**Background**

Press shops and heavy fabricators move dies, coils and machine bodies between halls where no crane runs through. Forklifts cross these routes, so rails can't be laid. The shops need a battery trackless transfer cart: a self-propelled flat platform on wheels, guided by an operator who walks beside it.

**Goals**

- Carry 30 t on a flat deck, with load footprints up to 6.0 × 2.2 m.
- Take the load on four feet of 200 × 200 mm anywhere on the deck, at most 7.5 t each, or on one bearer 1,500 mm long and 200 mm wide laid across its middle.
- Accept a load centre up to 250 mm sideways and 400 mm lengthwise from the deck's middle.
- Travel at 18 m/min or more on the level, fully loaded, and climb a 2% ramp 12 m long.
- Cover 3 km fully loaded on one charge.
- Turn round within a 10 m circle, and travel straight sideways.
- Keep every wheel loaded where the floor's cross fall changes by 1.5% between the cart's ends.
- Stop within 0.5 m on the ramp, react to a person ahead at either end, and have an emergency stop at each corner.

**Constraints**

- Overall size at most 8.0 × 3.0 m; deck at most 800 mm high.
- Empty mass at most 9 t, with sling points for the hall crane.
- Indoor concrete floors with dust and oil.
- 48 V, to suit the buyers' chargers; battery ventilation to EN 62485-3; no topping up.
- 20 carts a year, at a build cost of about €65,000 each.
- The maker is a steel fabricator with a small machine shop. Its largest lathe swings 300 mm and its saw takes 6 m bars.

## Design

**What the wheels have to carry**

I allow 8 t for the empty cart, so 38 t rolls. Polyurethane on concrete costs about 2% of the weight, or 7.5 kN. The 2% ramp doubles that to 15 kN.

Car-style steering fails first. With a 4 m wheelbase and 40° of lock, the front corner sweeps a circle of about 17 m. Sideways travel is impossible as well. Two steered drives with two castors would be cheaper, but a loaded castor needs thousands of newton metres to swing from rest. So all four stations steer through ±100°. At 69° their axles point at one centre and the cart turns on the spot; at 90° it goes sideways.

On a rigid frame, a warped floor can put all 38 t on two diagonal stations and lift a driven one. I hang the rear pair on a pendulum axle, so the cart stands on three points. One degree each way follows a cross-fall change of 1.7%.

The price of this is that the pendulum takes no roll moment, so the front pair takes all of it. With the load 400 mm forward, the front carries 0.7 × 30 + 0.6 × 8 = 25.8 t. A 250 mm side offset moves 30 × 0.25 / 1.5 = 5 t across the 1.5 m track. The heavier front station then bears 12.9 + 5 = 17.9 t. One tyre can't take that, so each station has two, on a rocker that shares the load: 9.0 t each, against a rating of 9.8 t.

**A frame between swinging wheels**

A steered pair of tyres sweeps a radius of 382 mm round its axis. With the axes 750 mm from the centre line, that leaves only 118 mm to the deck's edge, too little for an edge girder. Two welded S355 boxes, 400 deep and 160 wide, therefore run down the middle. With the full load on a bearer at midspan, each sees 147 kN × 4 m / 4 = 147 kN m. Its section modulus is 1,277 cm³, which gives 115 MPa.

The deck is 12 mm plate on fifteen cross ribs of 120 × 80 × 6 hollow section. A 20 mm plate would allow fewer ribs, but it adds 1.1 t, and leaving out five ribs gives back only 0.2 t. That would use most of the 1.1 t between my estimate of 6.9 t and the 8 t in the load cases. The side channels are sawn to 3.5 m and butt welded, which suits the saw.

The pendulum has only the ribs' 120 mm of height, less its swing. Its two beams are therefore thick: 110 mm, flame cut. With the load 400 mm to the rear, each beam end carries 45 kN at 750 mm, or 33.5 kN m. At the bored section that is 160 MPa, where steel of this thickness yields at about 295. The girders' flanges are its stops.

**Steering at rest under full load**

Each station turns on a bought crossed-roller ring of 612 mm. The lathe can't turn the seats above it, so they are milled after the last weld: the rear ones on the finished axle, the front ones on the finished frame.

I estimate 4,800 N m to steer a station at rest under 159 kN, and up to 6,000 N m for ten seconds in the worst load position. A 1 kW servo gives 3.2 N m. Through a 400:1 reducer and a 20-tooth pinion on the ring's 100 teeth, that becomes 3.2 × 2,000 × 0.75 = 4,800 N m rated and 7,200 peak. An in-line gearmotor would end 42 mm above the floor. A right-angle reducer lays the servo flat and ends level with the girders, at 168 mm.

**Two drives instead of four**

Rolling needs 7.5 kN × 0.2 m / 2 = 750 N m from each of two drives, and the ramp 1,490. A 14 N m motor through 95:1 gives 14 × 95 × 0.85 = 1,130 N m continuously. The controller allows 1,700 for a minute, and the ramp takes about 40 seconds. Two drives on one diagonal are enough, and the cost aim settles it: two further motors, axle reducers and controllers would buy nothing that the brief asks for. The load stations share every other main piece with the driven ones.

A differential lets each driven pair counter-rotate while steering. The splined half-shafts carry torque only. The wheels run on hollow 42CrMo4 spindles with two taper rollers each. At the inner bearing's shoulder, 88 kN at 60 mm gives 124 MPa.

The 300 mm swing sets the wheel: a centre of 286 mm with a bought press-on tyre of 400. Turned from solid steel, each blank would weigh 141 kg. At 160 a year I have them sand cast in grey iron, with the hollows drafted and left as cast.

**Battery, cables and stops**

Twenty-four sealed gel cells of 280 Ah give 48 V without topping up. Lithium would be lighter, but it costs more and mass isn't short. The tray stands in an open side bay and a crane lifts it through a deck hatch. The hatch's relieved edges leave 2 × 10 × 700 mm, or 140 cm², for gas; the standard asks for about 104. A flat load can cover them, so six 50 mm holes through the side beam, just under the deck, leave another 118. With a 7.5 t foot at the deck's edge, close to a rib, that beam carries 73.6 × 660 / 760 = 64 kN in shear. At a hole its bare web would see 163 MPa, where a margin of 1.5 allows 137. An 8 mm plate welded behind it brings that down to 78, and 12.1 kN m at midspan gives 83 in bending. With the plate, each hole leaves 824 mm² of web against the uncut beam's 742, so the holes don't weaken it for the lug there.

Looms run in steel conduits between the girders. At each station the loom crosses level to a clip 85 mm beyond the steering axis, so steering mostly bends it. It then goes down through the ring. A flush hand hole in the deck reaches the clip.

Each end has a laser scanner whose axis lies in the skirt's face, so it sees 180°. Stop buttons sit in pockets near the corners, and another is on the control panel. The skirts are flat laser-cut sheets on screws, with no press tools.

**Building it and getting back in**

The frame is welded upside down on its deck. The bare rear axle is laid in before the girders go over it. After painting, its pins and bush housings go in from between the girders. Rings, forks and rockers follow, then the cart is turned over onto stands for the looms, the cabinet from below and the battery from above. Skirts and control panel close it.

A rocker comes off by drawing one pin, once a driven one's cables are undone. The pendulum's pins come out downward, with the frame on jacks. The motor leads have no inline plug, so changing a motor means opening its terminal box.

**Check against the brief**

- **Payload and offset:** met on tyre load, 9.0 t of 9.8 at the worst front tyre on a level floor. Steering there exceeds the rated torque for some seconds, so it is to be tested. Slopes and braking add to the tyre's load, so the buyer has to tell me how high the load's centre lies. The front bolsters' stress under the 17.9 t station isn't shown yet and must be worked out before release.
- **Footprint:** met, with a deck of 7.0 × 2.5 m.
- **Feet and bearer:** missed on strength margin, and to be tested once that is mended. I estimate up to 280 MPa under feet, and a local 310 at a rib's foot under the bearer, against 355. The trade asks a margin of about 1.5 on yield, or 237 MPa, so ribs and plate must be thickened wherever they exceed that; by how much has to be worked out, and it adds mass. The bearer must load both girders evenly; with the load's centre 250 mm to one side it doesn't, and the girders have still to be calculated for that.
- **Speed:** met, π × 0.4 × 1,500 / 95 = 19.8 m/min.
- **Ramp:** met on torque, 1,490 of 1,700 N m; grip on an oily ramp is to be tested.
- **Range:** 280 Ah × 0.8 / 74 A, of which the controls take 4, = 3.0 h, or 3.6 km before steering and ramps; to be tested.
- **Turning:** met, with a swept circle of 8.2 m. Sideways travel is met.
- **Cross fall:** met at nominal size, 1.7%. The gap at the pendulum's stops is only 4.6 mm, and 1.5% uses 3.9 of it, so it has to be measured after welding and painting.
- **Stopping:** two 25 N m brakes give 23.8 kN at the tyres. I expect about 0.2 m with a 0.3 s delay; to be tested.
- **People and stops:** met at both ends and all corners, but missed on the long sides. These have no scanners, so the operator must watch turns and sideways moves. Each long side needs a scanner that is live only when the cart moves sideways toward it or turns on the spot, as in a curve it would see the operator walking alongside and stop the cart. The safety relay needs inputs for both scanners and for the signals that switch them. Their places in the skirts, their fields and this wiring have to be worked out.
- **Size:** met, 7.05 × 2.68 m over scanners and lugs, with the deck at 700 mm.
- **Mass:** the first estimate is 6.9 t and the load cases allow 8; to be added up again with the thicker deck, and weighed. Eight lugs take the slings, and need a proof load.
- **48 V and no topping up:** met.
- **Ventilation:** met; the side beam's holes leave 118 cm² where 104 is asked, even when a flat load covers the hatch's relieved edges during charging.
- **Floor dust and oil:** the hubs, slewing rings and cabinet are sealed; to be tested in service.
- **Cost:** not costed; parts and hours have to be added up against the €65,000 before release. Two drives, gel cells, cast wheel centres, shared stations and flat skirts serve it.

The model that follows still lacks the thicker deck structure and the side scanners. I won't release it for building until both are in.

design.py (build123d, millimetres) builds the pieces and their assembly, and ends with product, the parts list, where each made piece names the folder of its shop programs. Its other words: bodies: what moves as one, the first standing still; joins: how the copies of a body hold; joints: a tree, each at 0 in the pose drawn; stops: copies that meet at the end of a range; couples: gears, screws, belts and cables; followers: pushed along until they touch; rolls: how it runs on the floor; springs: their two ends; order: each copy with the way it comes from, and how far; show: about six seconds of the product at work; along: threaded on before the wire is fixed; carries: the load of its use; yearly: how many are made in a year; spec: the ratings, loads, sizes and flows of such a product; drives: what moves each axis; tools: tool points with their payload; harnesses: wires and cables with their ends, holds and runs, cut to length. Part 1 of 5:

FILE: design.py
"""Battery trackless transfer cart, 30 t: x across the deck, y along it with the front at -y, z up."""

import math
from collections import defaultdict

from build123d import *


# ---- Deck and frame
LENGTH, WIDTH, HEIGHT = 7000, 2500, 700
DECK_T, DECK_R = 12, 20
BEAM_H, BEAM_W, BEAM_T = 120, 53, 7  # rolled channel, drawn with one wall thickness
SKIRT_T = 4
DECK_Z = HEIGHT - DECK_T
BEAM_Z = DECK_Z - BEAM_H
BAND_Z = BEAM_Z + BEAM_H / 2
SIDE_X, END_Y = WIDTH / 2 - SKIRT_T, LENGTH / 2 - SKIRT_T  # the skirts' inner faces
WEB_X, WEB_Y = SIDE_X - BEAM_W, END_Y - BEAM_W  # the edge beams' backs
LUG_Y = (-2690, -950, 790, 2900)
# The deck takes the load on four feet of 200 x 200 wherever they stand, or on one bearer of 1500 x 200 that lies evenly across the girders.
RIB_W, RIB_T, RIB_R = 80, 6, 12  # hollow section
RIB_Y = (-3080, LUG_Y[0], -2300, -515, -170, 160, 545, LUG_Y[2], 1150, 1510, 1870, LUG_Y[3], 3085)  # front faces; three back lugs
END_RIB_Y = 3310  # middle of the rib that shares a foot at the deck's corner with each end beam
RIB_Y += tuple(s * END_RIB_Y - RIB_W / 2 for s in (-1, 1))
STRINGER_X, STRINGER_L = 245, 270  # they tie the deck to the girders behind the middle
STRINGER_Y = [(a + b + RIB_W) / 2 for a, b in zip(RIB_Y[7:10], RIB_Y[8:11])]
COAMING_X, COAMING_L = -215, 700  # carries the deck's edge along the hatch
AXLE_RIB_T, AXLE_RIB_Y = 25, 155  # they carry the deck between the pendulum's beams, and clear its pads as they swing
AXLE_RIB_EDGE = ((105, 0), (255, 0), (270, 8), (WEB_X, 24))  # above the girders
LUG_BACKING = (50, 16)  # stiffens the side beam behind the lug at the hatch
GAS_HOLE_D, GAS_HOLE_Z, GAS_HOLE_Y = 50, BAND_Z + 15, (-1170, -1080, -840, -750, -660, -570)  # 118 cm2 through the side beam, for when a flat load covers the hatch's edges
BOLSTER_W, BOLSTER_T, BOLSTER_R, BOLSTER_OFFSET = 160, 10, 20, 245
GIRDER_X, GIRDER_W, GIRDER_H = 180, 160, 400
FLANGE_T, WEB_T, PLATE_T, WEB_INSET, FLANGE_BEND = 16, 8, 10, 10, 50
GIRDER_END, GIRDER_KNEE, GIRDER_RISE = 3446, 2660, 20  # the ends rise at 20 degrees
GIRDER_Z = BEAM_Z - GIRDER_H
WEB_H = GIRDER_H - 2 * FLANGE_T
WEB_RISE = (GIRDER_END - GIRDER_KNEE) * math.tan(math.radians(GIRDER_RISE))
BOX_W = GIRDER_W - 2 * WEB_INSET
SLOT_W = 2 * GIRDER_X - BOX_W  # between the two girders
TIE_PLATE_Y = (-2500, -900, -100, 900, 1700)  # and one under each front bolster
CONDUIT_D, CONDUIT_T, CONDUIT_X, CONDUIT_Z = 48, 3, 50, 480
CONDUIT_SPANS = {"Drive conduit": (-1000, 0), "Front conduit": (-2900, 0), "Rear conduit": (800, 2900)}
CONDUIT_HOLE = 56  # the tube is threaded loosely and welded where it lies
FEED_CONDUIT_X, FEED_CONDUIT_Y = (-1020, 800), -1245  # carries the battery's leads across the cart
SLEEVE_L, LINER_L, LINER_T, LINER_LIP = 200, 15, 2, 3
WEB_SLEEVE_Y, WEB_SLEEVE_Z = (-1300, 2100), 340  # the limit switches' leads pass through the girders near their neutral axis
TIE_BAR_W, TIE_BAR_T, TIE_BAR_L, TIE_PITCH, TIE_SLOT = 30, 8, 260, 20, (10, 8)
HATCH_AT, HATCH_W, HATCH_L, HATCH_GAP = (-700, -905), 950, 830, 2  # it roofs the whole battery, so its rim drips clear of the tray
HATCH_VENT = (8, 700)  # both free edges are relieved: 140 cm2 of high outlet, where EN 62485-3 asks 104 for these cells
HATCH_EYES = ((-300, 0), (300, 0))  # M12, for eye bolts, and plugged
HATCH_RIB_T, HATCH_RIB_H, HATCH_RIB_PITCH = 12, 110, 215  # the outer ribs are drip edges
HATCH_RIB_X = [k * HATCH_RIB_PITCH for k in range(-2, 3)]
HATCH_HORN, HATCH_TAPER, HATCH_PLAY, GAS_WAY = (30, 40), 145, 4, 40  # the ribs' ends, and the scallops that pass the charging gas
LEDGE_L, LEDGE_H, LEDGE_T, LEDGE_THREAD = 920, 70, 25, (22, 26)  # each rib's end bears in a slot of a ledge
HAND_HOLE_X, HAND_HOLE_D, HAND_RING, HAND_PCD = 830, 250, (190, 280), 216  # over each module's loom clip
LUG_BASE, LUG_BASE_T = (110, 100), 16  # welded along its two upright ends
LUG_PROFILE = ((37, 0), (37, 18), (34, 21), (34, 64), (31, 67), (21, 67), (21, 87), (31, 87), (31, 124))  # the neck takes a wire rope of 16
LUG_NOSE, LUG_HOLE, LUG_HOLE_Z = 12, 24, 46
EDGE_RIB_Y, EDGE_RIB_EYE = (-1800, -1310, 2230, 2570), 20

# ---- Skirts
SKIRT_TOP, SKIRT_LOW, SKIRT_RELIEF, SKIRT_END = 566, 85, 170, 250
SKIRT_EDGE = ((-LENGTH / 2, SKIRT_END), (-2410, SKIRT_LOW), (-405, SKIRT_LOW), (-265, SKIRT_RELIEF),
              (1370, SKIRT_RELIEF), (1520, SKIRT_LOW), (2650, SKIRT_LOW), (LENGTH / 2, SKIRT_END))
FRONT_SEAM, REAR_SEAM, END_SEAM, SEAM_GAP = -2220, 2080, 685, 2
DOOR_SEAM, MIDDLE_SEAM = -490, 810  # on the panel side the 17 kg sheet between them comes off for the cabinet's door
BAY = (-1250, -520)
VENT_Y, VENT_Z = (-1590, 2370), 310
PANEL_WINDOW = (-870, 428, 450, 256)  # middle, width and height
CHARGE_WINDOW = (-390, 392, 70, 45)
SCANNER_WINDOW = (0, 376, 60, 48)
BEACON_WINDOW = (148, 372, 76, 88)
SOUNDER_AT, SOUNDER_PITCH = (-915, 403), 24
STOP_Y, STOP_Z = 3375, 390
POCKET_PLATE, POCKET_ROOM, POCKET_DEEP, POCKET_T, POCKET_SCREWS = 100, 60, 30, 3, 84
POCKET_WALL = 5  # takes a blow on the button
ANGLE, ANGLE_T, POST_T, GAUGE, TOP_SCREW = 40, 5, 6, 25, 540  # rolled angles; the skirts' posts are tapped
SEAM_ANGLE, SEAM_GAUGES, DOOR_POST_LEG = 60, (19, 45), 30
POSTS = {  # width, the screws' distances from the heel, and their heights
    "End post": (ANGLE, (GAUGE,), (276, TOP_SCREW)),
    "Short post": (ANGLE, (GAUGE,), (210, TOP_SCREW)),
    "Ramp post": (ANGLE, (GAUGE,), (148, TOP_SCREW)),
    "Long post": (ANGLE, (GAUGE,), (110, TOP_SCREW)),
    "Corner post": (ANGLE, (GAUGE,), (276, TOP_SCREW)),
    "End seam post": (SEAM_ANGLE, SEAM_GAUGES, (276, TOP_SCREW)),
    "Side seam post": (SEAM_ANGLE, SEAM_GAUGES, (110, 322, TOP_SCREW)),
    "Door post": (SEAM_ANGLE, SEAM_GAUGES, (110, 322, TOP_SCREW)),
    "Short seam post": (SEAM_ANGLE, SEAM_GAUGES, (210, 360, TOP_SCREW)),
}
POST_TAIL = 15  # below the lowest screw
SIDE_POSTS = ((-3080, "Short post"), (-2650, "Ramp post"), (FRONT_SEAM, "Side seam post"),
              (260, "Short post"), (MIDDLE_SEAM, "Short seam post"), (1200, "Short post"), (1640, "Long post"),
              (REAR_SEAM, "Side seam post"), (2630, "Long post"), (3080, "Short post"))
STRAP_POSTS, STRAP_W, STRAP_REACH = {-1: -1965, 1: -1925}, 30, 210  # flat bars carry the screws above and below the front vents
STRAP_Y = {-1: STRAP_POSTS[-1] + GAUGE, 1: STRAP_POSTS[1] + ANGLE - GAUGE}
OWN_POSTS = {-1: ((-480, "Long post"), (-1295, "Long post"), (-110, "Short post"), (STRAP_POSTS[-1], "Long post")),  # bay side
             1: ((-1160, "Long post"), (DOOR_SEAM, "Door post"), (STRAP_POSTS[1], "Long post"))}  # panel side
END_POSTS = ((230, "End post"), (END_SEAM, "End seam post"), (970, "End post"))
SHELF_Z, SHELF_W, SHELF_Y, SENSOR_PITCH = 320, 70, 3455, 40
SENSOR_REACH = LENGTH / 2 - SHELF_Y  # the scanner's axis lies in the skirt's face, so it sees 180 degrees
HANGER_X = 290
HANGER_LINE = ((-HANGER_X, BEAM_Z - SHELF_Z + SKIRT_T), (-HANGER_X, SKIRT_T / 2), (HANGER_X, SKIRT_T / 2), (HANGER_X, BEAM_Z - SHELF_Z + SKIRT_T))
HANGER_NOTCHES = [(SHELF_W / 2, s * END_POSTS[0][0] - GAUGE + POST_T / 2) for s in (-1, 1)]  # round two end posts
HANGER_HOLES = [(0, window[0] + s * SENSOR_PITCH / 2) for window in (SCANNER_WINDOW, BEACON_WINDOW) for s in (-1, 1)]
BEND_R = 5  # inside, in all folded sheet

# ---- Wheel modules
STATION_X, STATION_Y = 750, (-1600, 2400)
AXLE_Z, TYRE_W, TYRE_OFFSET = 200, 280, 200
TYRE_CROWN, TYRE_TAPER, TYRE_EDGE = 800, 6, 8  # the crown takes a third off the scrub in steering
STEER, STEER_LIMIT, STEER_STOP, ROCK = 100, 99, 102, 3  # the limit switches are touched at STEER_LIMIT and trip 1.6 degrees later
HEAVY_T = 30  # pads, fork plates and cheeks
SEAT = 2  # depth of the seats that centre the slewing ring
PAD_Z = BEAM_Z - HEAVY_T
PAD_GAP = 10  # to the girder's flange
PAD_IN, PAD_OUT, PAD_HALF, PAD_HOLE = STATION_X - GIRDER_X - GIRDER_W / 2 - PAD_GAP, 345, 370, 360
GUSSET_Y = PAD_HALF - 15  # a diaphragm in the girder stands behind each gusset of the front pads
PAD_SEAT = (480, 580.3)  # inner and outer diameter
RING_OD, RING_PILOT, RING_PATH, RING_BORE, RING_H, RACE_H = 612, 580, 486, 390, 80, 71
OUTER_PCD, INNER_PCD, RING_SCREWS, RING_SINK = 544, 430, 20, 17
RING_Z = PAD_Z + SEAT - RING_H
GEAR_M, RING_TEETH, PINION_TEETH, BACKLASH = 6, 100, 20, 0.3
GEAR_CENTRES = GEAR_M * (RING_TEETH + PINION_TEETH) / 2
FORK_Z = RING_Z + SEAT - HEAVY_T
FORK_D, FORK_SEAT = 484, (389.7, 488)
TOOLING_D = 6.6  # holes that hold a plate down on the mill
PAD_TOOLING = [(x, y) for x in (-150, 150) for y in (-150, 150)]
FORK_TOOLING = [(x, y) for x in (-140, 140) for y in (-70, 70)]
ROCKER_TOOLING = [(x, y) for x in (-30, 30) for y in (-90, 90)]
PIVOT_TOOLING = [(x, y) for x in (-75, 75) for y in (-210, 35)]
LOBE_R, LOBE_ANGLE, PINION_ANGLE = 455, 36, 16
CABLE_WAYS = ((70, 135, 70), (0, -145, 70))  # middle and diameter
CLIP_POST = (50, 8, 90)  # flat bar that carries a loom clip
CLIP_Z, CLIP_RISE, CLIP_REACH = 75, 13, 21
CLIP_BORES = {"Loom clip": 20, "Motor clip": 17, "Steering clip": 12}
LOOM_Z = BEAM_Z + CLIP_Z - CLIP_REACH
LOOM_SWING = 85  # the fork holds its loom level and this far beyond the axis, so steering bends the loom and doesn't wring it
LOOM_POST, POST_THREAD = (50, 20, LOOM_Z - CLIP_RISE - FORK_Z - HEAVY_T), (12, 16)
GLIDE_X, GLIDE_D, GLIDE_W, GLIDE_T = -215, PAD_HOLE - 6, 296, 12  # the loom slides on it; it goes in through the pad's hole
GLIDE_BORE, GLIDE_NOSE, GLIDE_SCREWS = PAD_HOLE - 12, 6, ((-200, 0), (-330, -70), (-330, 70))  # its round nose overhangs the cut edge
PIN_Z, PIN_D, PIN_PLAY, PIN_TAIL, PIN_FLAT = 345, 45, 0.08, 18, 16
NIPPLE_D, NIPPLE_PITCH, NIPPLE_DEEP, GREASE_D, GREASE_Z = 10, 1, 8, 4, 20  # the grease comes out between the two bushes
CHEEK_IN, CHEEK_W, CHEEK_ROOT, CHEEK_NECK = 60, 64, 140, 51
CHEEK_OUT = CHEEK_IN + HEAVY_T
KEEPER_T, KEEPER_H, KEEPER_HOLES = 8, 34, ((-17, 33), (17, 33))
PIN_SLOT = (CHEEK_OUT - 0.1, CHEEK_OUT + KEEPER_T + 0.2)
BLOCK_W, BLOCK_L, BLOCK_H = 68, 110, 135
BLOCK_RISE = round((FORK_Z - PIN_Z - BLOCK_W / 2 * math.sin(math.radians(ROCK))) / math.cos(math.radians(ROCK)), 1)  # its shoulders are the rocker's stops
BUSH_OD, BUSH_L, BUSH_FLANGE, BUSH_LIP, BUSH_PRESS = 53, 30, 63, 4.5, 0.09
BUSH_BORE = PIN_D + 0.07  # it closes to PIN_D as the bush is pressed in
ROCKER_D, ROCKER_T, TIE_L, TIE_R = 270, 20, 100, 115
CASE_HOLES = [(x, y) for x in (-85, 85) for y in (-70, 70)]
# The dowels' holes are reamed through the welded rocker into the gearcase, while a mandrel in the spindle's seat centres it.
DOWEL_D, DOWEL_L, DOWELS = 12, 30, ((80, 33), (-80, -33))  # they centre the gearcase and take its torque; the spindle's flange keeps them in
SPRING_X, SPRING_Y, SPRING_OD, SPRING_WIRE, SPRING_COILS, SPRING_FREE = 130, -228, 50, 8, 9, 180
SPRING_BAR_T, SPRING_BAR_W = 16, 56
SPRING_Z = AXLE_Z + TIE_L / 2 + SPRING_BAR_T
ROD_PROFILE = ((9, -205), (10, -204), (10, -122), (13, -119), (13, 0), (6.4, 0), (6.4, 4), (8, 4), (8, 22.5), (6.5, 24))
ROD_HOLE, ROD_HOLE_Z = 6, -196  # for a tommy bar

# ---- Pendulum axle: both rear modules hang from it, so the cart stands on three points and every wheel bears
PENDULUM, PENDULUM_Z = 1, 628  # a degree each way follows 26 mm of warp in the floor
AXLE_END, AXLE_CROWN, AXLE_TOP, AXLE_TIP = 1040, 60, 56, 40
AXLE_BELLY = math.floor(10 * ((PENDULUM_Z - BEAM_Z) * math.cos(math.radians(PENDULUM))
                              - (GIRDER_X + GIRDER_W / 2) * math.sin(math.radians(PENDULUM)))) / 10  # the girders' flanges are its stops
PIVOT_PLATE_Z = (380, DECK_Z - 2)
AXLE_T, PIVOT_IN = 110, 63  # the raw beam has 8 a side between its pivot plates
SPOT_D, SPOT_Z, END_PLAY = 80, 53, 0.5  # the beam's thrust faces, from its middle
HOUSING_D, HOUSING_FLANGE, HOUSING_T, HOUSING_ROOM = 70, 112, 12, 50  # each bush comes out with its housing
SHIM_T = 4  # a pack of 0.5 to 8, made up at fitting, sets the end play whatever the welding has left
HOUSING_Z = (SPOT_Z + END_PLAY + BUSH_LIP, PIVOT_IN + HEAVY_T + SHIM_T, PIVOT_IN + HEAVY_T + SHIM_T + HOUSING_T)  # nose, flange and back
HOUSING_PCD, HOUSING_FLOOR = 92, 94
HOUSING_ANGLES, JACKING_ANGLES = (25, 155, 205, 335), (0, 180)
PENDULUM_PIN_L, PULLING_THREAD = 2 * (HOUSING_FLOOR - END_PLAY), (24, 28)  # the two housings shut the pin in
PEG_D, PEG_L, PEG_Z, PEG_REACH = 8, 40, 45, 31  # a spring pin in a notch of the beam makes the pin turn with it, so that only pin and bushes wear
NOTCH_W, NOTCH_X, NOTCH_DEEP = 10, 29, 13

# ---- Hubs, measured along the axle from the module's middle
SIDE_IN = BLOCK_W / 2
SIDE_OUT = SIDE_IN + ROCKER_T
SPIGOT_D, SPINDLE_FLANGE, SPINDLE_PCD, SPINDLE_SCREWS, SPINDLE_BORE = 100, 170, 140, 12, 50
FOAM_T = 10  # gaskets of closed-cell nitrile sponge, drawn at their free thickness
SPIGOT_END, SPINDLE_GASKET = SIDE_IN + 6.3, (66, 98)  # squeezed 27% against the gearcase
FLANGE_OUT, SHOULDER, RELIEF, SPINDLE_END = 70, 140, (224, 229), 249
BEARING_D, BEARING_OD, BEARING_W, CUP_PRESS = 80, 140, 28.25, 0.03  # ISO 355, 30216, in an N7 seat
SEAL_D, SEAL_W = 110, 12  # DIN 3760
HUB_IN, HUB_OUT, HUB_D, HUB_BORE = 126, 254, 190, 126
HUB_RIB = (SHOULDER + BEARING_W, 200)  # between the two bearings
RIM, DISC_Z = (TYRE_OFFSET - TYRE_W / 2, TYRE_OFFSET + TYRE_W / 2), 190  # the band is pressed on flush with both faces
RIM_D, RIM_BORE, RIM_PRESS, DISC_T = 286, 250, 0.08, 24  # a press-on tyre on a centre of 286, as the lathe swings 300
BAND_T, BAND_BORE = 12, 285.7  # the band's free bore is 0.38 tight and holds 200 kN; it is drawn as stretched on
CAP_T, CAP_PCD, CAP_SCREWS, CAP_THREAD, PILOT, PILOT_PLAY, CAP_PLAY = 8, 166, 8, (22, 26), 3, 0.06, 0.25
DRIVE_FLANGE_T = 20
SPLINE_TEETH, SPLINE_BORE, SPLINE_D, SPLINE_W = 8, 42, 48, 8  # ISO 14, medium series, 8 x 42 x 48, centred on its flanks
SPLINE_PLAY, SPLINE_TIP, SPLINE_L = 0.06, 47.6, 28
SPLINE_ROOT, SPLINE_FILLET = 37, 3.25  # the shafts' grooves go deeper than the bore, to clear the end mill's corners
SHAFT_D, SHAFT_ENDS, SHAFT_FLOAT = 34, (5, 270.5), 1  # it floats between the side gear's floor and the hub cap

# ---- Drives
TRACTION_RATIO, STEERING_RATIO = 95, 400
MOTOR_AT = (285, 100)  # ahead of the axle and above it
MOTOR_D, MOTOR_L, MOTOR_SQUARE, MOTOR_PCD, MOTOR_SHAFT, MOTOR_FLANGE = 180, 222, 192, 215, 28, 14  # IEC flange FF215
CROWN_R, IDLER_R, CARRIER_R = 80, 56, 32
MOTOR_TURN = math.degrees(math.atan2(MOTOR_AT[1], MOTOR_AT[0]))  # a flat of the flange faces the tyre
IDLERS = ((134.7, -18.8), (202, 70.9))
BRAKE_D, BRAKE_L, BRAKE_PCD = 148, 54.9, 132
RELEASE_Z, RELEASE_PIN, RELEASE_REACH = 40, 8, 150  # the brake's hand release points down, where a hand reaches it under the skirt
ENCODER_D, ENCODER_L, ENCODER_EARS = 58, 32, 72
REDUCER_FLANGE, REDUCER_PCD, REDUCER_PILOT, REDUCER_T, REDUCER_L = 180, 160, 100, 14, 180
REDUCER_D, REDUCER_BODY = 142, 150  # round the output stages
BEVEL_BOX, BEVEL_REACH, BEVEL_R, BEVEL_RATIO = 84, 70, 30, 2  # the right-angle input stage, which ends no lower than the girders
BEVEL_Z = -REDUCER_L - BEVEL_BOX / 2
SERVO_SQUARE, SERVO_PCD, SERVO_SPIGOT, SERVO_SHAFT, SERVO_L = 80, 90, 70, 19, 210
PINION_Z, PINION_W, PINION_SINK, PINION_SINK_D = 470, 58, 18, 62
PINION_OD = GEAR_M * (PINION_TEETH + 2)
END_WASHER_D, END_WASHER_T = 56, 6
FEELER_Z, FEELER_HUB, FEELER_HUB_D, FEELER_W, FEELER_BORE = 464, 16, 30, 18, 10  # the encoder's pinion
ANGLE_PILOT, ANGLE_PCD = 36, 74
SWITCH_R, LEVER_L, ROLLER_D, SWITCH_H = 385, 35, 18, 42
SWITCH_HOLES = ((-14, 30), (14, 30), (-14, 70), (14, 70))
SWITCH_THREAD = (12, 16)  # tapped and drilled depth
STOP_R, STOP_BAR = 336, (40, 50, 100)
GUARD_X, GUARD_Y, GUARD_LEG, GUARD_H, GUARD_T, GUARD_GAP, LID_T = 175, -421, 159, 69, 3, 6, 2  # the hood over both pinions
GUARD_LINE = [(s * (GUARD_X - GUARD_T / 2), z) for s, z in ((-1, GUARD_LEG), (-1, GUARD_T / 2), (1, GUARD_T / 2), (1, GUARD_LEG))]
BOSS_D, BOSS_H = 25, 9  # tapped M6 and welded on
GUARD_SCREWS = [(x, GUARD_Y + GUARD_T + BOSS_D / 2) for x in (-17, 17)]

# ---- Battery
CELL, CELL_GRID, POLE_X = (158, 141, 326), (4, 6), 38  # IEC 60254-2, series E
TRAY_AT, TRAY_Z, TRAY_H = (-699, -876), 111, 300  # its front rail stands clear of the steered and rocked tyres
TRAY_L, TRAY_W = CELL_GRID[1] * CELL[1] + 2 * SKIRT_T + 2, CELL_GRID[0] * CELL[0] + 2 * SKIRT_T + 4
TRAY_EAR, TRAY_EYE, TRAY_EYE_Z = 64, 30, 370  # four lifting eyes that stand clear of the cells
TRAY_LINE = [(s * (TRAY_W - SKIRT_T) / 2, z) for s, z in ((-1, TRAY_H), (-1, SKIRT_T / 2), (1, SKIRT_T / 2), (1, TRAY_H))]
TRAY_DRAIN, TRAY_DRAINS = 12, [(2 * a * CELL[1], b * CELL[0]) for a in (-1, 1) for b in (-1, 1)]
RAIL, RAIL_T, RAIL_X, RAIL_PLAY = 63, 6, (-1240, -110), 2
RAIL_Y = TRAY_W / 2 + RAIL_PLAY + RAIL_T
TRAY_BEARER = (50, 16)  # flat bars under the tray's floor, and on edge as its end stops
HANGER_ANGLE = 50
PLUG_BOX, PLUG_HOLES = (80, 54, 25), ((45, -14), (45, 14))  # SB175 housing
PLUG_AT = (-1152, -980)  # in the open bay, where a hand pulls it
POLE_LUG_T = 2.6  # the palm of the minus lead's ring terminal
POLE_FUSE, POLE_TAB, POLE_THREAD = (66, 30, 28), (20, 4), 16  # body, its tab's reach and thickness, and the depth of the poles' M10
CHARGE_SHELF = (105, 105)

# ---- Cabinet: y and z as on the cart
CABINET_Y, CABINET_Z, CABINET_X, CABINET_T, LIP = (-1125, 175), (200, 540), (945, 1200), 3, 24
COVER_BOSS_D, COVER_BOSS_H, GASKET_W = 14, 7, 11  # the covers seat on the bosses and squeeze the gasket 30%
FRAME_X = CABINET_X[1] - COVER_BOSS_H
CABINET_D = FRAME_X - CABINET_T - CABINET_X[0]
CABINET_MIDDLE = (sum(CABINET_Y) / 2, sum(CABINET_Z) / 2)
MOUTH = (CABINET_Y[1] - CABINET_Y[0] - 50, CABINET_Z[1] - CABINET_Z[0] - 2 * CABINET_T)
CABINET_LINE = [(CABINET_Z[0] + CABINET_T / 2, CABINET_D), (CABINET_Z[0] + CABINET_T / 2, CABINET_T / 2),
                (CABINET_Z[1] - CABINET_T / 2, CABINET_T / 2), (CABINET_Z[1] - CABINET_T / 2, CABINET_D)]
COVER_Y, DOOR_Y = (CABINET_Y[0], -515), (-514, CABINET_Y[1])
COVER_ROWS = (CABINET_Z[0] - 16, CABINET_Z[1] + 16)
MULLION, MULLION_THREAD = (30, 40), (12, 16)  # behind the seam of cover and door; it comes out for the mounting plate
MULLION_AT = (FRAME_X - MULLION[0] / 2, (COVER_Y[1] + DOOR_Y[0]) / 2)
PANEL, PANEL_MOUTH = (436, 246), (410, 192)  # the panel comes out through the skirt's window, and the 48 V branch fuses lie behind it
PANEL_AT, PANEL_X = PANEL_WINDOW[:2], CABINET_X[1] + CABINET_T + COVER_BOSS_H
PANEL_SCREWS = [(PANEL_AT[0] + y, PANEL_AT[1] + z) for y in (-200, 0, 200) for z in (-115, 115)]
COVER_SCREWS = [(y, z) for y in (-1110, -920, -730, -540) for z in COVER_ROWS]
DOOR_SCREWS = [(y, z) for y in (-445, -150, 150) for z in COVER_ROWS]
MOUNT_Y, MOUNT_Z = (LUG_Y[1] - GAUGE, RIB_Y[5] - GAUGE), (240, 300, 440, 500)  # eight rubber mounts share 650 N
MOUNT_D, MOUNT_L, MOUNT_DEEP = 40, 30, 8  # each bears 120 N sideways
MOUNTS = [(y, z) for y in MOUNT_Y for z in MOUNT_Z]
CHASSIS_T = 8  # aluminium, which spreads the drives' heat
BOSSES = [(y, z) for y in (-990, -490, 120) for z in (345, 400)]
CHASSIS_X = CABINET_X[0] + CABINET_T + BOSS_H + CHASSIS_T  # the mounting plate's face
BUTTON_HOLE, GAUGE_D, SOCKET_D = 22.5, 52, 16  # IEC 60947-5-1 buttons, 2 inch gauge, GX16 socket
CONTROLS = {"Key switch": (-1000, 425), "Reset button": (-953, 425), "Mode selector": (-906, 425), "Stop button": (-825, 415)}
GAUGE_AT, SOCKET_AT, AERIAL_AT, ISOLATOR_AT = (-860, 475), (-690, 362), (-690, 425), (-1050, 350)
TOP_GLANDS = ((1005, -1100, 20), (1005, -1065, 20))  # battery minus and plus, each on its own cable: x, y and thread
BACK_GLAND = (-1050, 250, 25)  # charging: y, z and thread
POTS, POT_Z, POT_L = {25: (16, 21), 40: (26, 35)}, (-8, 24), 46  # the looms' barrier glands: loom and pot by thread, the resin's span, and their length
TAB_L, TAB_W, TAB_REACH = 72, 20, 55  # the panel's wires are tied to two tabs on its back
TABS = ((-772, 405, 90), (-900, 456, 0))  # y, z and turn
END_GLANDS = {"drive 1": (1055, 372, 40), "drive 2": (1113, 372, 40), "front": (1050, 285, 25), "rear": (1050, 240, 25)}  # x, z and thread
UPPER, LOWER = 470, 272  # the two rows on the mounting plate
STUD_H, STUD_Y = 40, 28  # fuse and contactor terminals
UNITS = {  # width, height, depth, number of M5 screws, and places on the mounting plate
    "Isolator": (70, 96, 34, 2, [ISOLATOR_AT]),
    "Charge fuse": (32, 112, 34, 2, [(-1000, UPPER)]),
    "Control fuse": (32, 112, 34, 2, [(-967, UPPER)]),
    "Contactor": (72, 112, 34, 2, [(-914, UPPER)]),
    "Traction fuse": (32, 112, 34, 2, [(-861, UPPER), (-828, UPPER)]),
    "Steering fuse": (32, 112, 34, 2, [(y, UPPER) for y in (-795, -762, -729, -696)]),
    "Traction controller": (180, 116, 60, 4, [(-535, UPPER), (-185, UPPER)]),
    "Negative bar": (250, 64, 30, 2, [(-850, LOWER - 20)]),
    "Converter": (130, 116, 45, 4, [(-645, LOWER)]),
    "Radio receiver": (70, 116, 45, 2, [(-535, LOWER)]),
    "Safety relay": (90, 116, 70, 2, [(-447, LOWER)]),
    "PLC": (110, 116, 60, 2, [(-340, LOWER)]),
}
ISOLATOR_STUDS = {"in": (-15, 20), "out": (18, 20)}
CONTACTOR_STUDS = (-20, 20)
BUSBARS = {name: sorted([UNITS["Contactor"][4][0][0] + stud] + [y for kind in kinds for y, _ in UNITS[f"{kind} fuse"][4]])
           for name, stud, kinds in zip(("Battery busbar", "Drive busbar"), CONTACTOR_STUDS, (("Charge", "Control"), ("Traction", "Steering")))}
BUSBAR_W, BUSBAR_T = 20, 4
LACING_Y, LACING_Z, LACING_L, LACING_FOOT = (-860, -630, -440, -270, -90, 70), 358, 170, 24  # brackets that the looms lie on
LACING_LINE = [(-CABINET_T / 2, LACING_L), (-CABINET_T / 2, CABINET_T / 2), (LACING_FOOT, CABINET_T / 2)]
LACING_X = (991, 1023, 1055, 1113)  # supply, control, and the two drive looms
LACING_HOLE = (0, LACING_FOOT - 9)
BOARD_AT, BOARD, BOARD_RISE = (-105, LOWER), (330, 116, 1.6), 10
BUS = ("+24V", "GND", "CAN_H", "CAN_L")
DRIVE_BUS = (*BUS, "ENABLE")
STOP_LOOP = [[f"STOP_{channel}{n + step}" for channel in "AB" for step in (0, 1)] for n in range(5)]  # five buttons in series
STEERING_PINS = {k: (*DRIVE_BUS, f"LIMIT_{k}", f"LINK_{k}", f"LINK_{k}", "+24V") for k in (1, 2, 3, 4)}
CONNECTORS = {  # the board's 3.81 terminal headers: middle, and the net of each pin
    "J1": ((-147, -36), ("VIN", "GND")),  # converter
    "J2": ((85, -10), (*STOP_LOOP[0], *STOP_LOOP[1], "GND", "WARN", "GND", "WARN")),  # front loom
    "J3": ((85, -36), (*STOP_LOOP[2], *STOP_LOOP[3], "GND", "WARN")),  # rear loom
    "J4": ((3, 36), (*STEERING_PINS[1], "BRAKE_1", "SAFE24")),  # drive modules
    "J5": ((92, 36), (*STEERING_PINS[2], "BRAKE_2", "SAFE24")),
    "J6": ((-126, 36), (*STOP_LOOP[4], "RESET", "+24V", "MODE", "CREEP", *BUS, "STOP_A0", "STOP_B0", "HAND_A", "HAND_B")),  # panel and handset
    "J7": ((25, -36), (*BUS, "FRONT_A", "REAR_A", *[f"LIMIT_{k}" for k in STEERING_PINS], "MODE", "SAFE_SEEN", "ENABLE", "RUN", "FREE_WHEELS", "WARN")),  # PLC
    "J8": ((-41, -36), ("STOP_A0", "STOP_B0", "STOP_A5", "STOP_B5", *[f"{name}_{channel}" for name in ("RADIO", "HAND", "FRONT", "REAR") for channel in "AB"],
                        "RESET", "MODE", "MIRROR")),  # safety relay's inputs
    "J9": ((-82, 36), ("SAFE24", "COIL", "MIRROR", "+24V")),  # contactor
    "J10": ((-121, -36), (*BUS, "STOP_A0", "STOP_B0", "RADIO_A", "RADIO_B", "CREEP")),  # radio
    "J11": ((-59.5, 36), (*DRIVE_BUS, "ROLLS_AHEAD")),  # traction controllers
    "J13": ((-33, 36), (*DRIVE_BUS, "ROLLS_ASTERN")),
    "J12": ((47, 36), STEERING_PINS[3]),  # load modules
    "J14": ((136, 36), STEERING_PINS[4]),
    "J15": ((-88, -36), ("ENABLE", "GND", "+24V", "COILS24", "GND", "SAFE24")),  # safety relay's supply and outputs; only ground lies next to an output
    "J16": ((128, -10), ("+24V", "GND", "FRONT_A", "FRONT_B", "FIELD_A", "FIELD_B")),  # scanners
    "J17": ((128, -36), ("+24V", "GND", "REAR_A", "REAR_B", "FIELD_A", "FIELD_B")),
    "J18": ((-41, -12), ("AHEAD", "ROLLS_AHEAD", "FIELD_A", "CREEP", "FIELD_B", "ROLLS_ASTERN", "ASTERN")),  # safety relay's travel signals
    "J19": ((10, -12), ("AHEAD", "CREEP", "ASTERN", "+24V")),  # PLC's travel signals
}
BOARD_HOLES = [(x, y) for x in (-159, -53, 53, 159) for y in (-52, 52)]

CLEARANCE = {3: 3.2, 4: 4.5, 5: 5.5, 6: 6.6, 8: 9, 10: 11, 12: 13.5, 16: 17.5}  # ISO 273
PITCH = {3: 0.5, 4: 0.7, 5: 0.8, 6: 1, 8: 1.25, 10: 1.5, 12: 1.75, 16: 2}  # ISO 261, coarse
SUNK_HEAD = 2.24  # diameters, ISO 10642
CUT = Mode.SUBTRACT


# ================================================================ Features

def polar(r, angle):
    return r * math.cos(math.radians(angle)), r * math.sin(math.radians(angle))


def bolt_circle(d, count, start=0):
    return [polar(d / 2, start + 360 * k / count) for k in range(count)]


def corners(w, h, at=(0, 0)):
    return [(at[0] + a * w / 2, at[1] + b * h / 2) for a in (-1, 1) for b in (-1, 1)]


def boss(d, z0, z1, at=((0, 0),), mode=Mode.ADD):
    """Upright cylinders in the part that is being built."""
    with Locations(*[(x, y, (z0 + z1) / 2) for x, y in at]):
        Cylinder(d / 2, abs(z1 - z0), mode=mode)


def holes(d, z0, z1, at=((0, 0),)):
    boss(d, z0, z1, at, CUT)


def cross(d, start, way, length, mode=CUT):
    """A hole or peg that runs from start along way."""
    with Locations(Plane(origin=start, z_dir=way)):
        Cylinder(d / 2, length, align=(Align.CENTER, Align.CENTER, Align.MIN), mode=mode)


def block(w, h, z0, z1, at=((0, 0),), mode=Mode.ADD):
    with Locations(*[(x, y, (z0 + z1) / 2) for x, y in at]):
        Box(w, h, abs(z1 - z0), mode=mode)


def outline(points, plane=Plane.XY):
    """A closed sketch through points; a third number rounds that corner."""
    with BuildSketch(plane, mode=Mode.PRIVATE) as sketch:
        flat = [p[:2] for p in points]
        clockwise = sum(a[0] * b[1] - a[1] * b[0] for a, b in zip(flat, flat[1:] + flat[:1])) < 0
        Polygon(*(flat[::-1] if clockwise else flat), align=None)
        for x, y, r in (p for p in points if len(p) == 3):
            fillet(sketch.vertices().sort_by_distance((x, y))[0], r)
    return sketch.sketch


def turned(points, mode=Mode.ADD):
    """Revolves a half section of (radius, z) about z."""
    revolve(outline(points, Plane.XZ), Axis.Z, mode=mode)


def bore(d, z0, z1, lead=1):
    """A central hole with a lead-in at both ends."""
    r = d / 2
    turned([(0, z0), (r + lead, z0), (r, z0 + lead), (r, z1 - lead), (r + lead, z1), (0, z1)], CUT)


def folded(line, thickness, radius, x0, x1):
    """Sheet from x0 to x1, bent along a middle line of (y, z)."""
    middle = (x0 + x1) / 2
    with BuildLine(Plane.YZ.offset(middle), mode=Mode.PRIVATE) as path:
        FilletPolyline(*line, radius=radius + thickness / 2)
    heading = Vector(0, line[1][0] - line[0][0], line[1][1] - line[0][1])
    with BuildSketch(Plane(origin=(middle, *line[0]), x_dir=(1, 0, 0), z_dir=heading), mode=Mode.PRIVATE) as strip:
        Rectangle(x1 - x0, thickness)
    sweep(strip.sketch, path=Wire(path.line.edges()))


def teeth(module, count, backlash):
    """Involute gear of 20 degrees, with a tooth on +x."""
    pitch_r, alpha, fillet_r = module * count / 2, math.radians(20), 0.47 * module
    base_r, tip_r, root_r = pitch_r * math.cos(alpha), pitch_r + module, pitch_r - 1.25 * module

    def on_flank(r):
        roll = math.acos(base_r / r)
        return polar(r, math.degrees((math.pi * module / 2 - backlash) / (2 * pitch_r) + math.tan(alpha) - alpha - math.tan(roll) + roll))

    low = max(base_r, root_r)
    with BuildLine(mode=Mode.PRIVATE) as tooth:
        foot, crest = on_flank(low), on_flank(tip_r)
        ThreePointArc(foot, on_flank((low + tip_r) / 2 - module / 8), crest)
        if low > root_r:  # the hob's tip rounds the root
            angle = math.degrees(math.asin((foot[1] + fillet_r) / (root_r + fillet_r)))
            neck = Line(foot, (polar(root_r + fillet_r, angle)[0], foot[1]))
            foot = polar(root_r, angle)
            TangentArc(neck @ 1, foot, tangent=(-1, 0))
        mirror(tooth.edges(), about=Plane.XZ)
        ThreePointArc(crest, (tip_r, 0), (crest[0], -crest[1]))
        Line(foot, Vector(foot[0], -foot[1]).rotate(Axis.Z, 360 / count))
    with BuildSketch(mode=Mode.PRIVATE) as sketch:
        make_face([Rot(0, 0, 360 * k / count) * edge for k in range(count) for edge in tooth.edges()])
    return sketch.sketch


def spline(core, tip, width, radius=0):
    with BuildSketch(mode=Mode.PRIVATE) as sketch:
        Circle(core / 2)
        with PolarLocations(tip / 2, SPLINE_TEETH):
            Rectangle(tip / 2, width)
        Circle(tip / 2, mode=Mode.INTERSECT)
        if radius:
            fillet([v for v in sketch.vertices() if math.hypot(v.X, v.Y) < core / 2 + 0.1], radius)
    return sketch.sketch


def shaft_spline(tip=SPLINE_TIP):
    return spline(SPLINE_ROOT, tip, SPLINE_W - SPLINE_PLAY, SPLINE_FILLET)


def hub_spline():
    return spline(SPLINE_BORE, SPLINE_D, SPLINE_W)


def raised(sketch, z0, z1, mode=Mode.ADD):
    extrude(Pos(0, 0, z0) * sketch, z1 - z0, dir=(0, 0, 1), mode=mode)


def angle_bar(w, h, wall, z0, z1):
    raised(outline([(0, 0), (w, 0), (w, wall), (wall, wall), (wall, h), (0, h)]), z0, z1)


def rounded(w, h, r, at=(0, 0)):
    with BuildSketch(mode=Mode.PRIVATE) as sketch:
        with Locations(at):
            RectangleRounded(w, h, r)
    return sketch.sketch


def hexagon(flats):
    return outline(bolt_circle(flats / math.cos(math.pi / 6), 6))


# ================================================================ Frame

HAND_HOLES = [(s * HAND_HOLE_X, y) for y in STATION_Y for s in (-1, 1)]
HAND_SCREWS = bolt_circle(HAND_PCD, 4, 45)
WELL_Y = (STATION_Y[0] + BOLSTER_OFFSET + BOLSTER_W / 2, RIB_Y[3])  # between the bolster and the rib that carry the hatch
LEDGE_SCREWS = (-HATCH_RIB_PITCH / 2, HATCH_RIB_PITCH / 2)
HATCH_SCREWS = [(x, y - HATCH_AT[1]) for x in LEDGE_SCREWS for y in (WELL_Y[0] + LEDGE_T / 2, WELL_Y[1] - LEDGE_T / 2)]


def make_deck_plate():
    with BuildPart() as deck:
        with BuildSketch():
            RectangleRounded(WIDTH, LENGTH, DECK_R)
            with Locations(HATCH_AT):
                RectangleRounded(HATCH_W, HATCH_L, DECK_R, mode=CUT)
            with Locations(*HAND_HOLES):
                Circle(HAND_HOLE_D / 2, mode=CUT)
        extrude(amount=DECK_T)
    return deck.part


def make_hand_hole_ring():
    with BuildPart() as ring:
        boss(HAND_RING[1], 0, PLATE_T)
        holes(HAND_RING[0], 0, PLATE_T)
        holes(8, 0, PLATE_T, HAND_SCREWS)
    return ring.part


def sunk_holes(d, at):
    """For countersunk screws, through a plate of the deck."""
    r = d * SUNK_HEAD / 2
    holes(CLEARANCE[d], 0, DECK_T, at)
    with Locations(*[(x, y, DECK_T) for x, y in at]):
        Cone(0, r, r, align=(Align.CENTER, Align.CENTER, Align.MAX), mode=CUT)


def make_hand_hole_cover():
    with BuildPart() as cover:
        boss(HAND_HOLE_D - 2 * HATCH_GAP, 0, DECK_T)
        sunk_holes(8, HAND_SCREWS)
    return cover.part


def make_battery_hatch():
    with BuildPart() as hatch:
        with BuildSketch():
            RectangleRounded(HATCH_W - 2 * HATCH_GAP, HATCH_L - 2 * HATCH_GAP, DECK_R - HATCH_GAP)
            with GridLocations(HATCH_W - 2 * HATCH_GAP, 0, 2, 1):
                Rectangle(2 * HATCH_VENT[0], HATCH_VENT[1], mode=CUT)
        extrude(amount=DECK_T)
        holes(12, 0, DECK_T, HATCH_EYES)
        sunk_holes(10, HATCH_SCREWS)
    return hatch.part


def make_bar(w, h, length):
    with BuildPart() as bar:
        with BuildSketch():
            Rectangle(w, h)
        extrude(amount=length)
    return bar.part


def make_hatch_rib():
    end, (horn_l, horn_h) = (WELL_Y[1] - WELL_Y[0]) / 2 - HATCH_PLAY, HATCH_HORN
    half = [(end, 0), (end, -horn_h), (end - horn_l, -horn_h), (end - HATCH_TAPER, -HATCH_RIB_H)]
    with BuildPart() as rib:
        raised(outline(half + [(-x, y) for x, y in half[::-1]]), 0, HATCH_RIB_T)
        holes(GAS_WAY, 0, HATCH_RIB_T, [(s * end / 2, 0) for s in (-1, 1)])
    return rib.part


def make_hatch_ledge():
    with BuildPart() as ledge:
        with BuildSketch():
            Rectangle(LEDGE_L, LEDGE_H, align=(Align.CENTER, Align.MAX))
            with Locations(*[(x, 0) for x in HATCH_RIB_X]):
                RectangleRounded(HATCH_RIB_T + 4 * HATCH_PLAY, 2 * HATCH_HORN[1], HATCH_PLAY, mode=CUT)  # with room for the ribs' welds
        extrude(amount=LEDGE_T)
        for x in LEDGE_SCREWS:
            for d, depth in zip((10, 10 - PITCH[10]), LEDGE_THREAD):
                cross(d, (x, 0, LEDGE_T / 2), (0, -1, 0), depth)
    return ledge.part


def make_hatch_coaming():
    return make_bar(PLATE_T, BEAM_H, COAMING_L)


def make_stringer():
    return make_bar(PLATE_T, BEAM_H, STRINGER_L)


def make_axle_rib():
    with BuildPart() as rib:
        raised(outline([*AXLE_RIB_EDGE, (WEB_X, BEAM_H), (AXLE_RIB_EDGE[0][0], BEAM_H)]), 0, AXLE_RIB_T)
    return rib.part


def make_lug_backing():
    return make_bar(*LUG_BACKING, WELL_Y[1] - WELL_Y[0])


def make_beam_doubler():
    low = BEAM_Z + LUG_BACKING[1]
    with BuildPart() as plate:  # replaces what the gas holes take from the side beam's web
        raised(outline([(WELL_Y[0], low), (WELL_Y[1], low), (WELL_Y[1], DECK_Z), (WELL_Y[0], DECK_Z)]), 0, WEB_T)
        holes(GAS_HOLE_D, 0, WEB_T, [(y, GAS_HOLE_Z) for y in GAS_HOLE_Y])
    return plate.part


def make_channel(length):
    with BuildPart() as beam:
        with BuildSketch():
            Rectangle(BEAM_H, BEAM_W, align=(Align.CENTER, Align.MIN))
            with Locations((0, BEAM_T)):
                Rectangle(BEAM_H - 2 * BEAM_T, BEAM_W, align=(Align.CENTER, Align.MIN), mode=CUT)
        extrude(amount=length / 2, both=True)
    return beam.part


def make_side_beam():
    return make_channel(END_Y)  # two lengths a side, butt welded, as the saw takes 6 m


def make_bay_beam():
    with BuildPart() as beam:  # the side beam at the battery, with its gas holes
        add(make_side_beam())
        for y in GAS_HOLE_Y:
            cross(GAS_HOLE_D, (BAND_Z - GAS_HOLE_Z, 0, y + END_Y / 2), (0, 1, 0), BEAM_T)
    return beam.part


def make_cross_beam():
    return make_channel(2 * WEB_X)


def make_box_beam(width, wall, radius, start=-WEB_X):
    with BuildPart() as beam:
        with BuildSketch(Plane.XY.offset(start)):
            RectangleRounded(width, BEAM_H, radius)
            RectangleRounded(width - 2 * wall, BEAM_H - 2 * wall, radius - wall, mode=CUT)
        extrude(amount=WEB_X - start)
    return beam.part


def make_bolster():
    return make_box_beam(BOLSTER_W, BOLSTER_T, BOLSTER_R)


def make_cross_rib():
    return make_box_beam(RIB_W, RIB_T, RIB_R)


def make_short_rib():
    return make_box_beam(RIB_W, RIB_T, RIB_R, COAMING_X + PLATE_T / 2)


def make_top_flange():
    with BuildPart() as flange:
        with BuildSketch():
            Rectangle(GIRDER_W, 2 * GIRDER_END)
        extrude(amount=FLANGE_T)
    return flange.part


def flange_line():
    """Middle line of the bottom flange, whose upper face carries the webs."""
    a, half = math.radians(GIRDER_RISE), FLANGE_T / 2
    knee = (GIRDER_KNEE + half * math.tan(a / 2), half)
    end = (GIRDER_END + half * math.sin(a), FLANGE_T + WEB_RISE - half * math.cos(a))
    return [(-end[0], end[1]), (-knee[0], knee[1]), knee, end]


def make_bottom_flange():
    with BuildPart() as flange:
        folded(flange_line(), FLANGE_T, FLANGE_BEND, -GIRDER_W / 2, GIRDER_W / 2)
    return flange.part


def make_girder_web():
    with BuildPart() as web:
        half = [(GIRDER_KNEE, 0, FLANGE_BEND), (GIRDER_END, WEB_RISE), (GIRDER_END, WEB_H)]
        raised(outline(half + [(-p[0], *p[1:]) for p in half[::-1]]), 0, WEB_T)
        holes(CONDUIT_HOLE, 0, WEB_T, [(y, WEB_SLEEVE_Z + (CONDUIT_HOLE - CONDUIT_D) / 2 - GIRDER_Z - FLANGE_T) for y in WEB_SLEEVE_Y])
    return web.part


def make_diaphragm():
    with BuildPart() as plate:
        with BuildSketch() as sketch:
            Rectangle(BOX_W - 2 * WEB_T, WEB_H, align=(Align.CENTER, Align.MIN))
            chamfer(sketch.vertices(), 15)  # clears the long welds and vents the box
        extrude(amount=PLATE_T)
    return plate.part


def make_girder_cap():
    with BuildPart() as cap:
        with BuildSketch():
            Rectangle(BOX_W, round(WEB_H - WEB_RISE) + FLANGE_T - 1, align=(Align.CENTER, Align.MAX))
            with Locations((0, -60)):
                Circle(PLATE_T / 2, mode=CUT)  # vent
        extrude(amount=PLATE_T)
    return cap.part


def conduit_holes(origin_z):
    return [(s * CONDUIT_X, CONDUIT_Z + (CONDUIT_HOLE - CONDUIT_D) / 2 - origin_z) for s in (-1, 1)]


def make_tie_plate():
    with BuildPart() as plate:
        with BuildSketch() as sketch:
            Rectangle(SLOT_W, WEB_H, align=(Align.CENTER, Align.MIN))
            chamfer(sketch.vertices(), 15)
        extrude(amount=PLATE_T)
        holes(CONDUIT_HOLE, 0, PLATE_T, conduit_holes(GIRDER_Z + FLANGE_T))
    return plate.part


HOUSING_HOLES, JACKING_HOLES = ([polar(HOUSING_PCD / 2, angle) for angle in angles] for angles in (HOUSING_ANGLES, JACKING_ANGLES))


def make_pivot_plate():
    low, shoulder, top = (z - PENDULUM_Z for z in (PIVOT_PLATE_Z[0], BEAM_Z - FLANGE_T, PIVOT_PLATE_Z[1]))
    wide, narrow = SLOT_W / 2, SLOT_W / 2 - 15
    half = [(wide, low), (wide, shoulder - 15), (narrow, shoulder), (narrow, top)]
    with BuildPart() as plate:
        raised(outline(half + [(-x, y) for x, y in half[::-1]]), 0, HEAVY_T)
        bore(HOUSING_D, 0, HEAVY_T)
        holes(8, 0, HEAVY_T, HOUSING_HOLES)
        holes(CONDUIT_HOLE, 0, HEAVY_T, conduit_holes(PENDULUM_Z))
        holes(TOOLING_D, 0, HEAVY_T, PIVOT_TOOLING)
    return plate.part

def make_axle_beam():
    foot, step, low, high = BEAM_Z - PENDULUM_Z, STATION_X - PAD_IN, AXLE_T / 2 - SPOT_Z, AXLE_T / 2 + SPOT_Z
    half = [(AXLE_CROWN, AXLE_TOP), (AXLE_END, foot + AXLE_TIP), (AXLE_END, foot), (step + PAD_GAP, foot), (step - PAD_GAP / 2, -AXLE_BELLY)]
    with BuildPart() as beam:
        raised(outline(half + [(-x, y) for x, y in half[::-1]]), 0, AXLE_T)
        holes(SPOT_D, 0, low)
        holes(SPOT_D, high, AXLE_T)
        bore(PIN_D, low, high)
        with BuildSketch(Plane.XY.offset(high)):
            with Locations((NOTCH_X / 2, 0)):
                SlotCenterToCenter(NOTCH_X, NOTCH_W)
        extrude(amount=-NOTCH_DEEP, mode=CUT)
    return beam.part


def housing_outside():
    (nose, flange, _), r = HOUSING_Z, (HOUSING_D - PILOT_PLAY) / 2
    return [(r - 1, nose), (r, nose + 2), (r, flange, 0.5), (HOUSING_FLANGE / 2, flange)]


def housing_seat():
    nose, r = HOUSING_Z[0], BUSH_OD / 2
    return [(r + 1, nose), (r, nose + 1), (r, nose + BUSH_L + 2), (HOUSING_ROOM / 2, nose + BUSH_L + 2)]


def make_pivot_housing():
    _, flange, back = HOUSING_Z
    with BuildPart() as housing:
        turned([*housing_outside(), (HOUSING_FLANGE / 2, back), (0, back), (0, HOUSING_FLOOR), (HOUSING_ROOM / 2, HOUSING_FLOOR), *housing_seat()[::-1]])
        holes(CLEARANCE[8], flange, back, HOUSING_HOLES)
        holes(8, flange, back, JACKING_HOLES)
        holes(NIPPLE_D, HOUSING_FLOOR, back)
    return housing.part


def make_pivot_shim():
    with BuildPart() as shim:
        boss(HOUSING_FLANGE, 0, SHIM_T)
        holes(HOUSING_D + 2, 0, SHIM_T)
        holes(CLEARANCE[8], 0, SHIM_T, HOUSING_HOLES)
    return shim.part


def make_pendulum_pin():
    r, end = (PIN_D - PIN_PLAY) / 2, PENDULUM_PIN_L / 2
    with BuildPart() as pin:
        turned([(0, -end), (r - 1, -end), (r, 2 - end), (r, end - 2), (r - 1, end), (0, end)])
        for d, depth in zip((12, 12 - PITCH[12]), PULLING_THREAD):
            holes(d, end - depth, end)
        cross(PEG_D, (-PIN_D / 2, 0, PEG_Z), (1, 0, 0), PIN_D)
    return pin.part


def make_loom_glide():
    with BuildPart() as glide:
        with BuildSketch() as sketch:
            with Locations((GLIDE_X, 0)):
                Circle(GLIDE_D / 2)
                Rectangle(GLIDE_D, GLIDE_W, mode=Mode.INTERSECT)
            Circle(GLIDE_BORE / 2, mode=CUT)
            fillet(sketch.vertices(), GLIDE_NOSE + 2)
        extrude(amount=GLIDE_T)
        fillet(glide.edges().group_by(Axis.Z)[-1], GLIDE_NOSE)
        holes(6, 0, GLIDE_T, GLIDE_SCREWS)
    return glide.part


def make_tube(d, wall, length):
    with BuildPart() as tube:
        with BuildSketch():
            Circle(d / 2)
            Circle(d / 2 - wall, mode=CUT)
        extrude(amount=length)
    return tube.part


def make_conduit(name):
    start, end = CONDUIT_SPANS[name]
    return make_tube(CONDUIT_D, CONDUIT_T, end - start)


def make_drive_conduit():
    return make_conduit("Drive conduit")


def make_front_conduit():
    return make_conduit("Front conduit")


def make_rear_conduit():
    return make_conduit("Rear conduit")


def make_feed_conduit():
    return make_tube(CONDUIT_D, CONDUIT_T, FEED_CONDUIT_X[1] - FEED_CONDUIT_X[0])


def make_cable_sleeve():
    return make_tube(CONDUIT_D, CONDUIT_T, SLEEVE_L)


def make_tie_bar():
    with BuildPart() as bar:
        with BuildSketch(Plane.XZ):
            with Locations((0, TIE_BAR_L / 2)):
                Rectangle(TIE_BAR_W, TIE_BAR_L)
                with GridLocations(0, TIE_PITCH, 1, 9):
                    RectangleRounded(*TIE_SLOT, 1, mode=CUT)
        extrude(amount=TIE_BAR_T / 2, both=True)
    return bar.part


def make_clip_post():
    with BuildPart() as post:
        block(*CLIP_POST[:2], 0, CLIP_POST[2])
        cross(6, (CLIP_REACH / 2, -CLIP_POST[1] / 2, CLIP_Z), (0, 1, 0), CLIP_POST[1])
    return post.part


def make_loom_post():
    with BuildPart() as post:
        block(*LOOM_POST[:2], 0, LOOM_POST[2])
        for d, depth in zip((6, 6 - PITCH[6]), POST_THREAD):
            holes(d, LOOM_POST[2] - depth, LOOM_POST[2], [(CLIP_REACH / 2, 0)])
    return post.part


def switch_places():
    """The two limit switches on a pad; the fork plate's flanks meet their rollers at STEER_LIMIT."""
    ray = LOBE_ANGLE + STEER_LIMIT - 90
    return [Rot(0, 0, s * ray) * Pos(s * SWITCH_R, ROLLER_D / 2) for s in (1, -1)]


def switch_holes():
    """At both ends, so that one pad serves both sides of the cart."""
    return [tuple((Rot(0, 0, turn) * place * Pos(*hole)).position)[:2] for turn in (0, 180) for place in switch_places() for hole in SWITCH_HOLES]


def make_module_pad():
    with BuildPart() as pad:
        raised(outline([(-PAD_IN, -PAD_HALF), (PAD_OUT, -PAD_HALF, 30), (PAD_OUT, PAD_HALF, 30), (-PAD_IN, PAD_HALF)]), 0, HEAVY_T)
        holes(PAD_HOLE, 0, HEAVY_T)
        with BuildSketch():  # seat of the outer race
            Circle(PAD_SEAT[1] / 2)
            Circle(PAD_SEAT[0] / 2, mode=CUT)
        extrude(amount=SEAT, mode=CUT)
        holes(16, 0, HEAVY_T, bolt_circle(OUTER_PCD, RING_SCREWS))
        holes(5, 0, SWITCH_THREAD[0], switch_holes())
        holes(5 - PITCH[5], 0, SWITCH_THREAD[1], switch_holes())
        holes(TOOLING_D, 0, HEAVY_T, PAD_TOOLING)
        holes(CLEARANCE[6], 0, HEAVY_T, GLIDE_SCREWS)
    return pad.part


def make_pad_gusset():
    with BuildPart() as gusset:
        raised(outline([(0, 0), (0, -300), (20, -300), (190, -20), (190, 0)]), 0, PLATE_T)
    return gusset.part


def make_steering_stop():
    return make_bar(*STOP_BAR)


def make_edge_rib():
    deep, half = BEAM_W - BEAM_T + SKIRT_T, BEAM_H / 2 - BEAM_T
    with BuildPart() as rib:
        raised(outline([(0, 8 - half), (8, -half), (deep, -half), (deep, half), (8, half), (0, half - 8)]), 0, DECK_T)
        holes(EDGE_RIB_EYE, 0, DECK_T, [(deep / 2, 0)])
    return rib.part


def make_lug_base():
    with BuildPart() as base:
        with BuildSketch():
            RectangleRounded(*LUG_BASE, 8)
        extrude(amount=LUG_BASE_T)
    return base.part


def make_lug():
    with BuildPart() as lug:
        turned([(0, 0), *LUG_PROFILE[:-1], (*LUG_PROFILE[-1], LUG_NOSE), (0, LUG_PROFILE[-1][1])])
        cross(LUG_HOLE, (-LUG_BASE[0] / 2, 0, LUG_HOLE_Z), (1, 0, 0), LUG_BASE[0])
    return lug.part


def make_post(name, leg=ANGLE):
    width, gauges, heights = POSTS[name]
    with BuildPart() as post:
        angle_bar(width, leg, POST_T, heights[0] - POST_TAIL, BEAM_Z)
        for z in heights:
            for gauge in gauges:
                cross(6, (gauge, 0, z), (0, 1, 0), POST_T)
            if name == "Corner post":
                cross(6, (0, GAUGE, z), (1, 0, 0), POST_T)
    return post.part


def make_end_post():
    return make_post("End post")


def make_short_post():
    return make_post("Short post")


def make_ramp_post():
    return make_post("Ramp post")


def make_long_post():
    return make_post("Long post")


def make_corner_post():
    return make_post("Corner post")


def make_end_seam_post():
    return make_post("End seam post")


def make_side_seam_post():
    return make_post("Side seam post")


def make_short_seam_post():
    return make_post("Short seam post")


def make_door_post():
    return make_post("Door post", DOOR_POST_LEG)


def make_skirt_strap():
    with BuildPart() as strap:
        block(POST_T, STRAP_W, 0, STRAP_REACH + POST_TAIL)
        cross(6, (-POST_T / 2, 0, STRAP_REACH), (1, 0, 0), POST_T)
    return strap.part


def make_bay_post():
    with BuildPart() as post:
        angle_bar(HANGER_ANGLE, HANGER_ANGLE, ANGLE_T, TRAY_Z - RAIL_T, BEAM_Z)
    return post.part


def make_battery_rail():
    with BuildPart() as rail:
        angle_bar(RAIL, RAIL, RAIL_T, 0, RAIL_X[1] - RAIL_X[0])
    return rail.part


def make_tray_bearer():
    return make_bar(*TRAY_BEARER, 2 * (RAIL_Y - RAIL))


def make_tray_stop():
    return make_bar(*TRAY_BEARER[::-1], 2 * RAIL_Y - RAIL)


def make_cabinet_hanger():
    with BuildPart() as hanger:
        angle_bar(HANGER_ANGLE, HANGER_ANGLE, ANGLE_T, MOUNT_Z[0] - GAUGE, DECK_Z)
        for z in MOUNT_Z:
            cross(CLEARANCE[8], (0, GAUGE, z), (1, 0, 0), ANGLE_T)
    return hanger.part


def make_sensor_hanger():
    with BuildPart() as hanger:
        folded(HANGER_LINE, SKIRT_T, BEND_R, -SHELF_W / 2, SHELF_W / 2)
        block(SHELF_W + 4, 2 * POST_T, 0, SKIRT_T, HANGER_NOTCHES, CUT)
        holes(CLEARANCE[5], 0, SKIRT_T, HANGER_HOLES)
    return hanger.part


SHELF_EDGE = OWN_POSTS[-1][0][0] + GAUGE - CHARGE_WINDOW[0]  # the edge that is welded to its post


def make_socket_shelf():
    with BuildPart() as shelf:
        with BuildSketch():
            with Locations((0, SHELF_EDGE)):
                Rectangle(*CHARGE_SHELF, align=Align.MIN)
        extrude(amount=PLATE_T)
        holes(6, 0, PLATE_T, PLUG_HOLES)
    return shelf.part
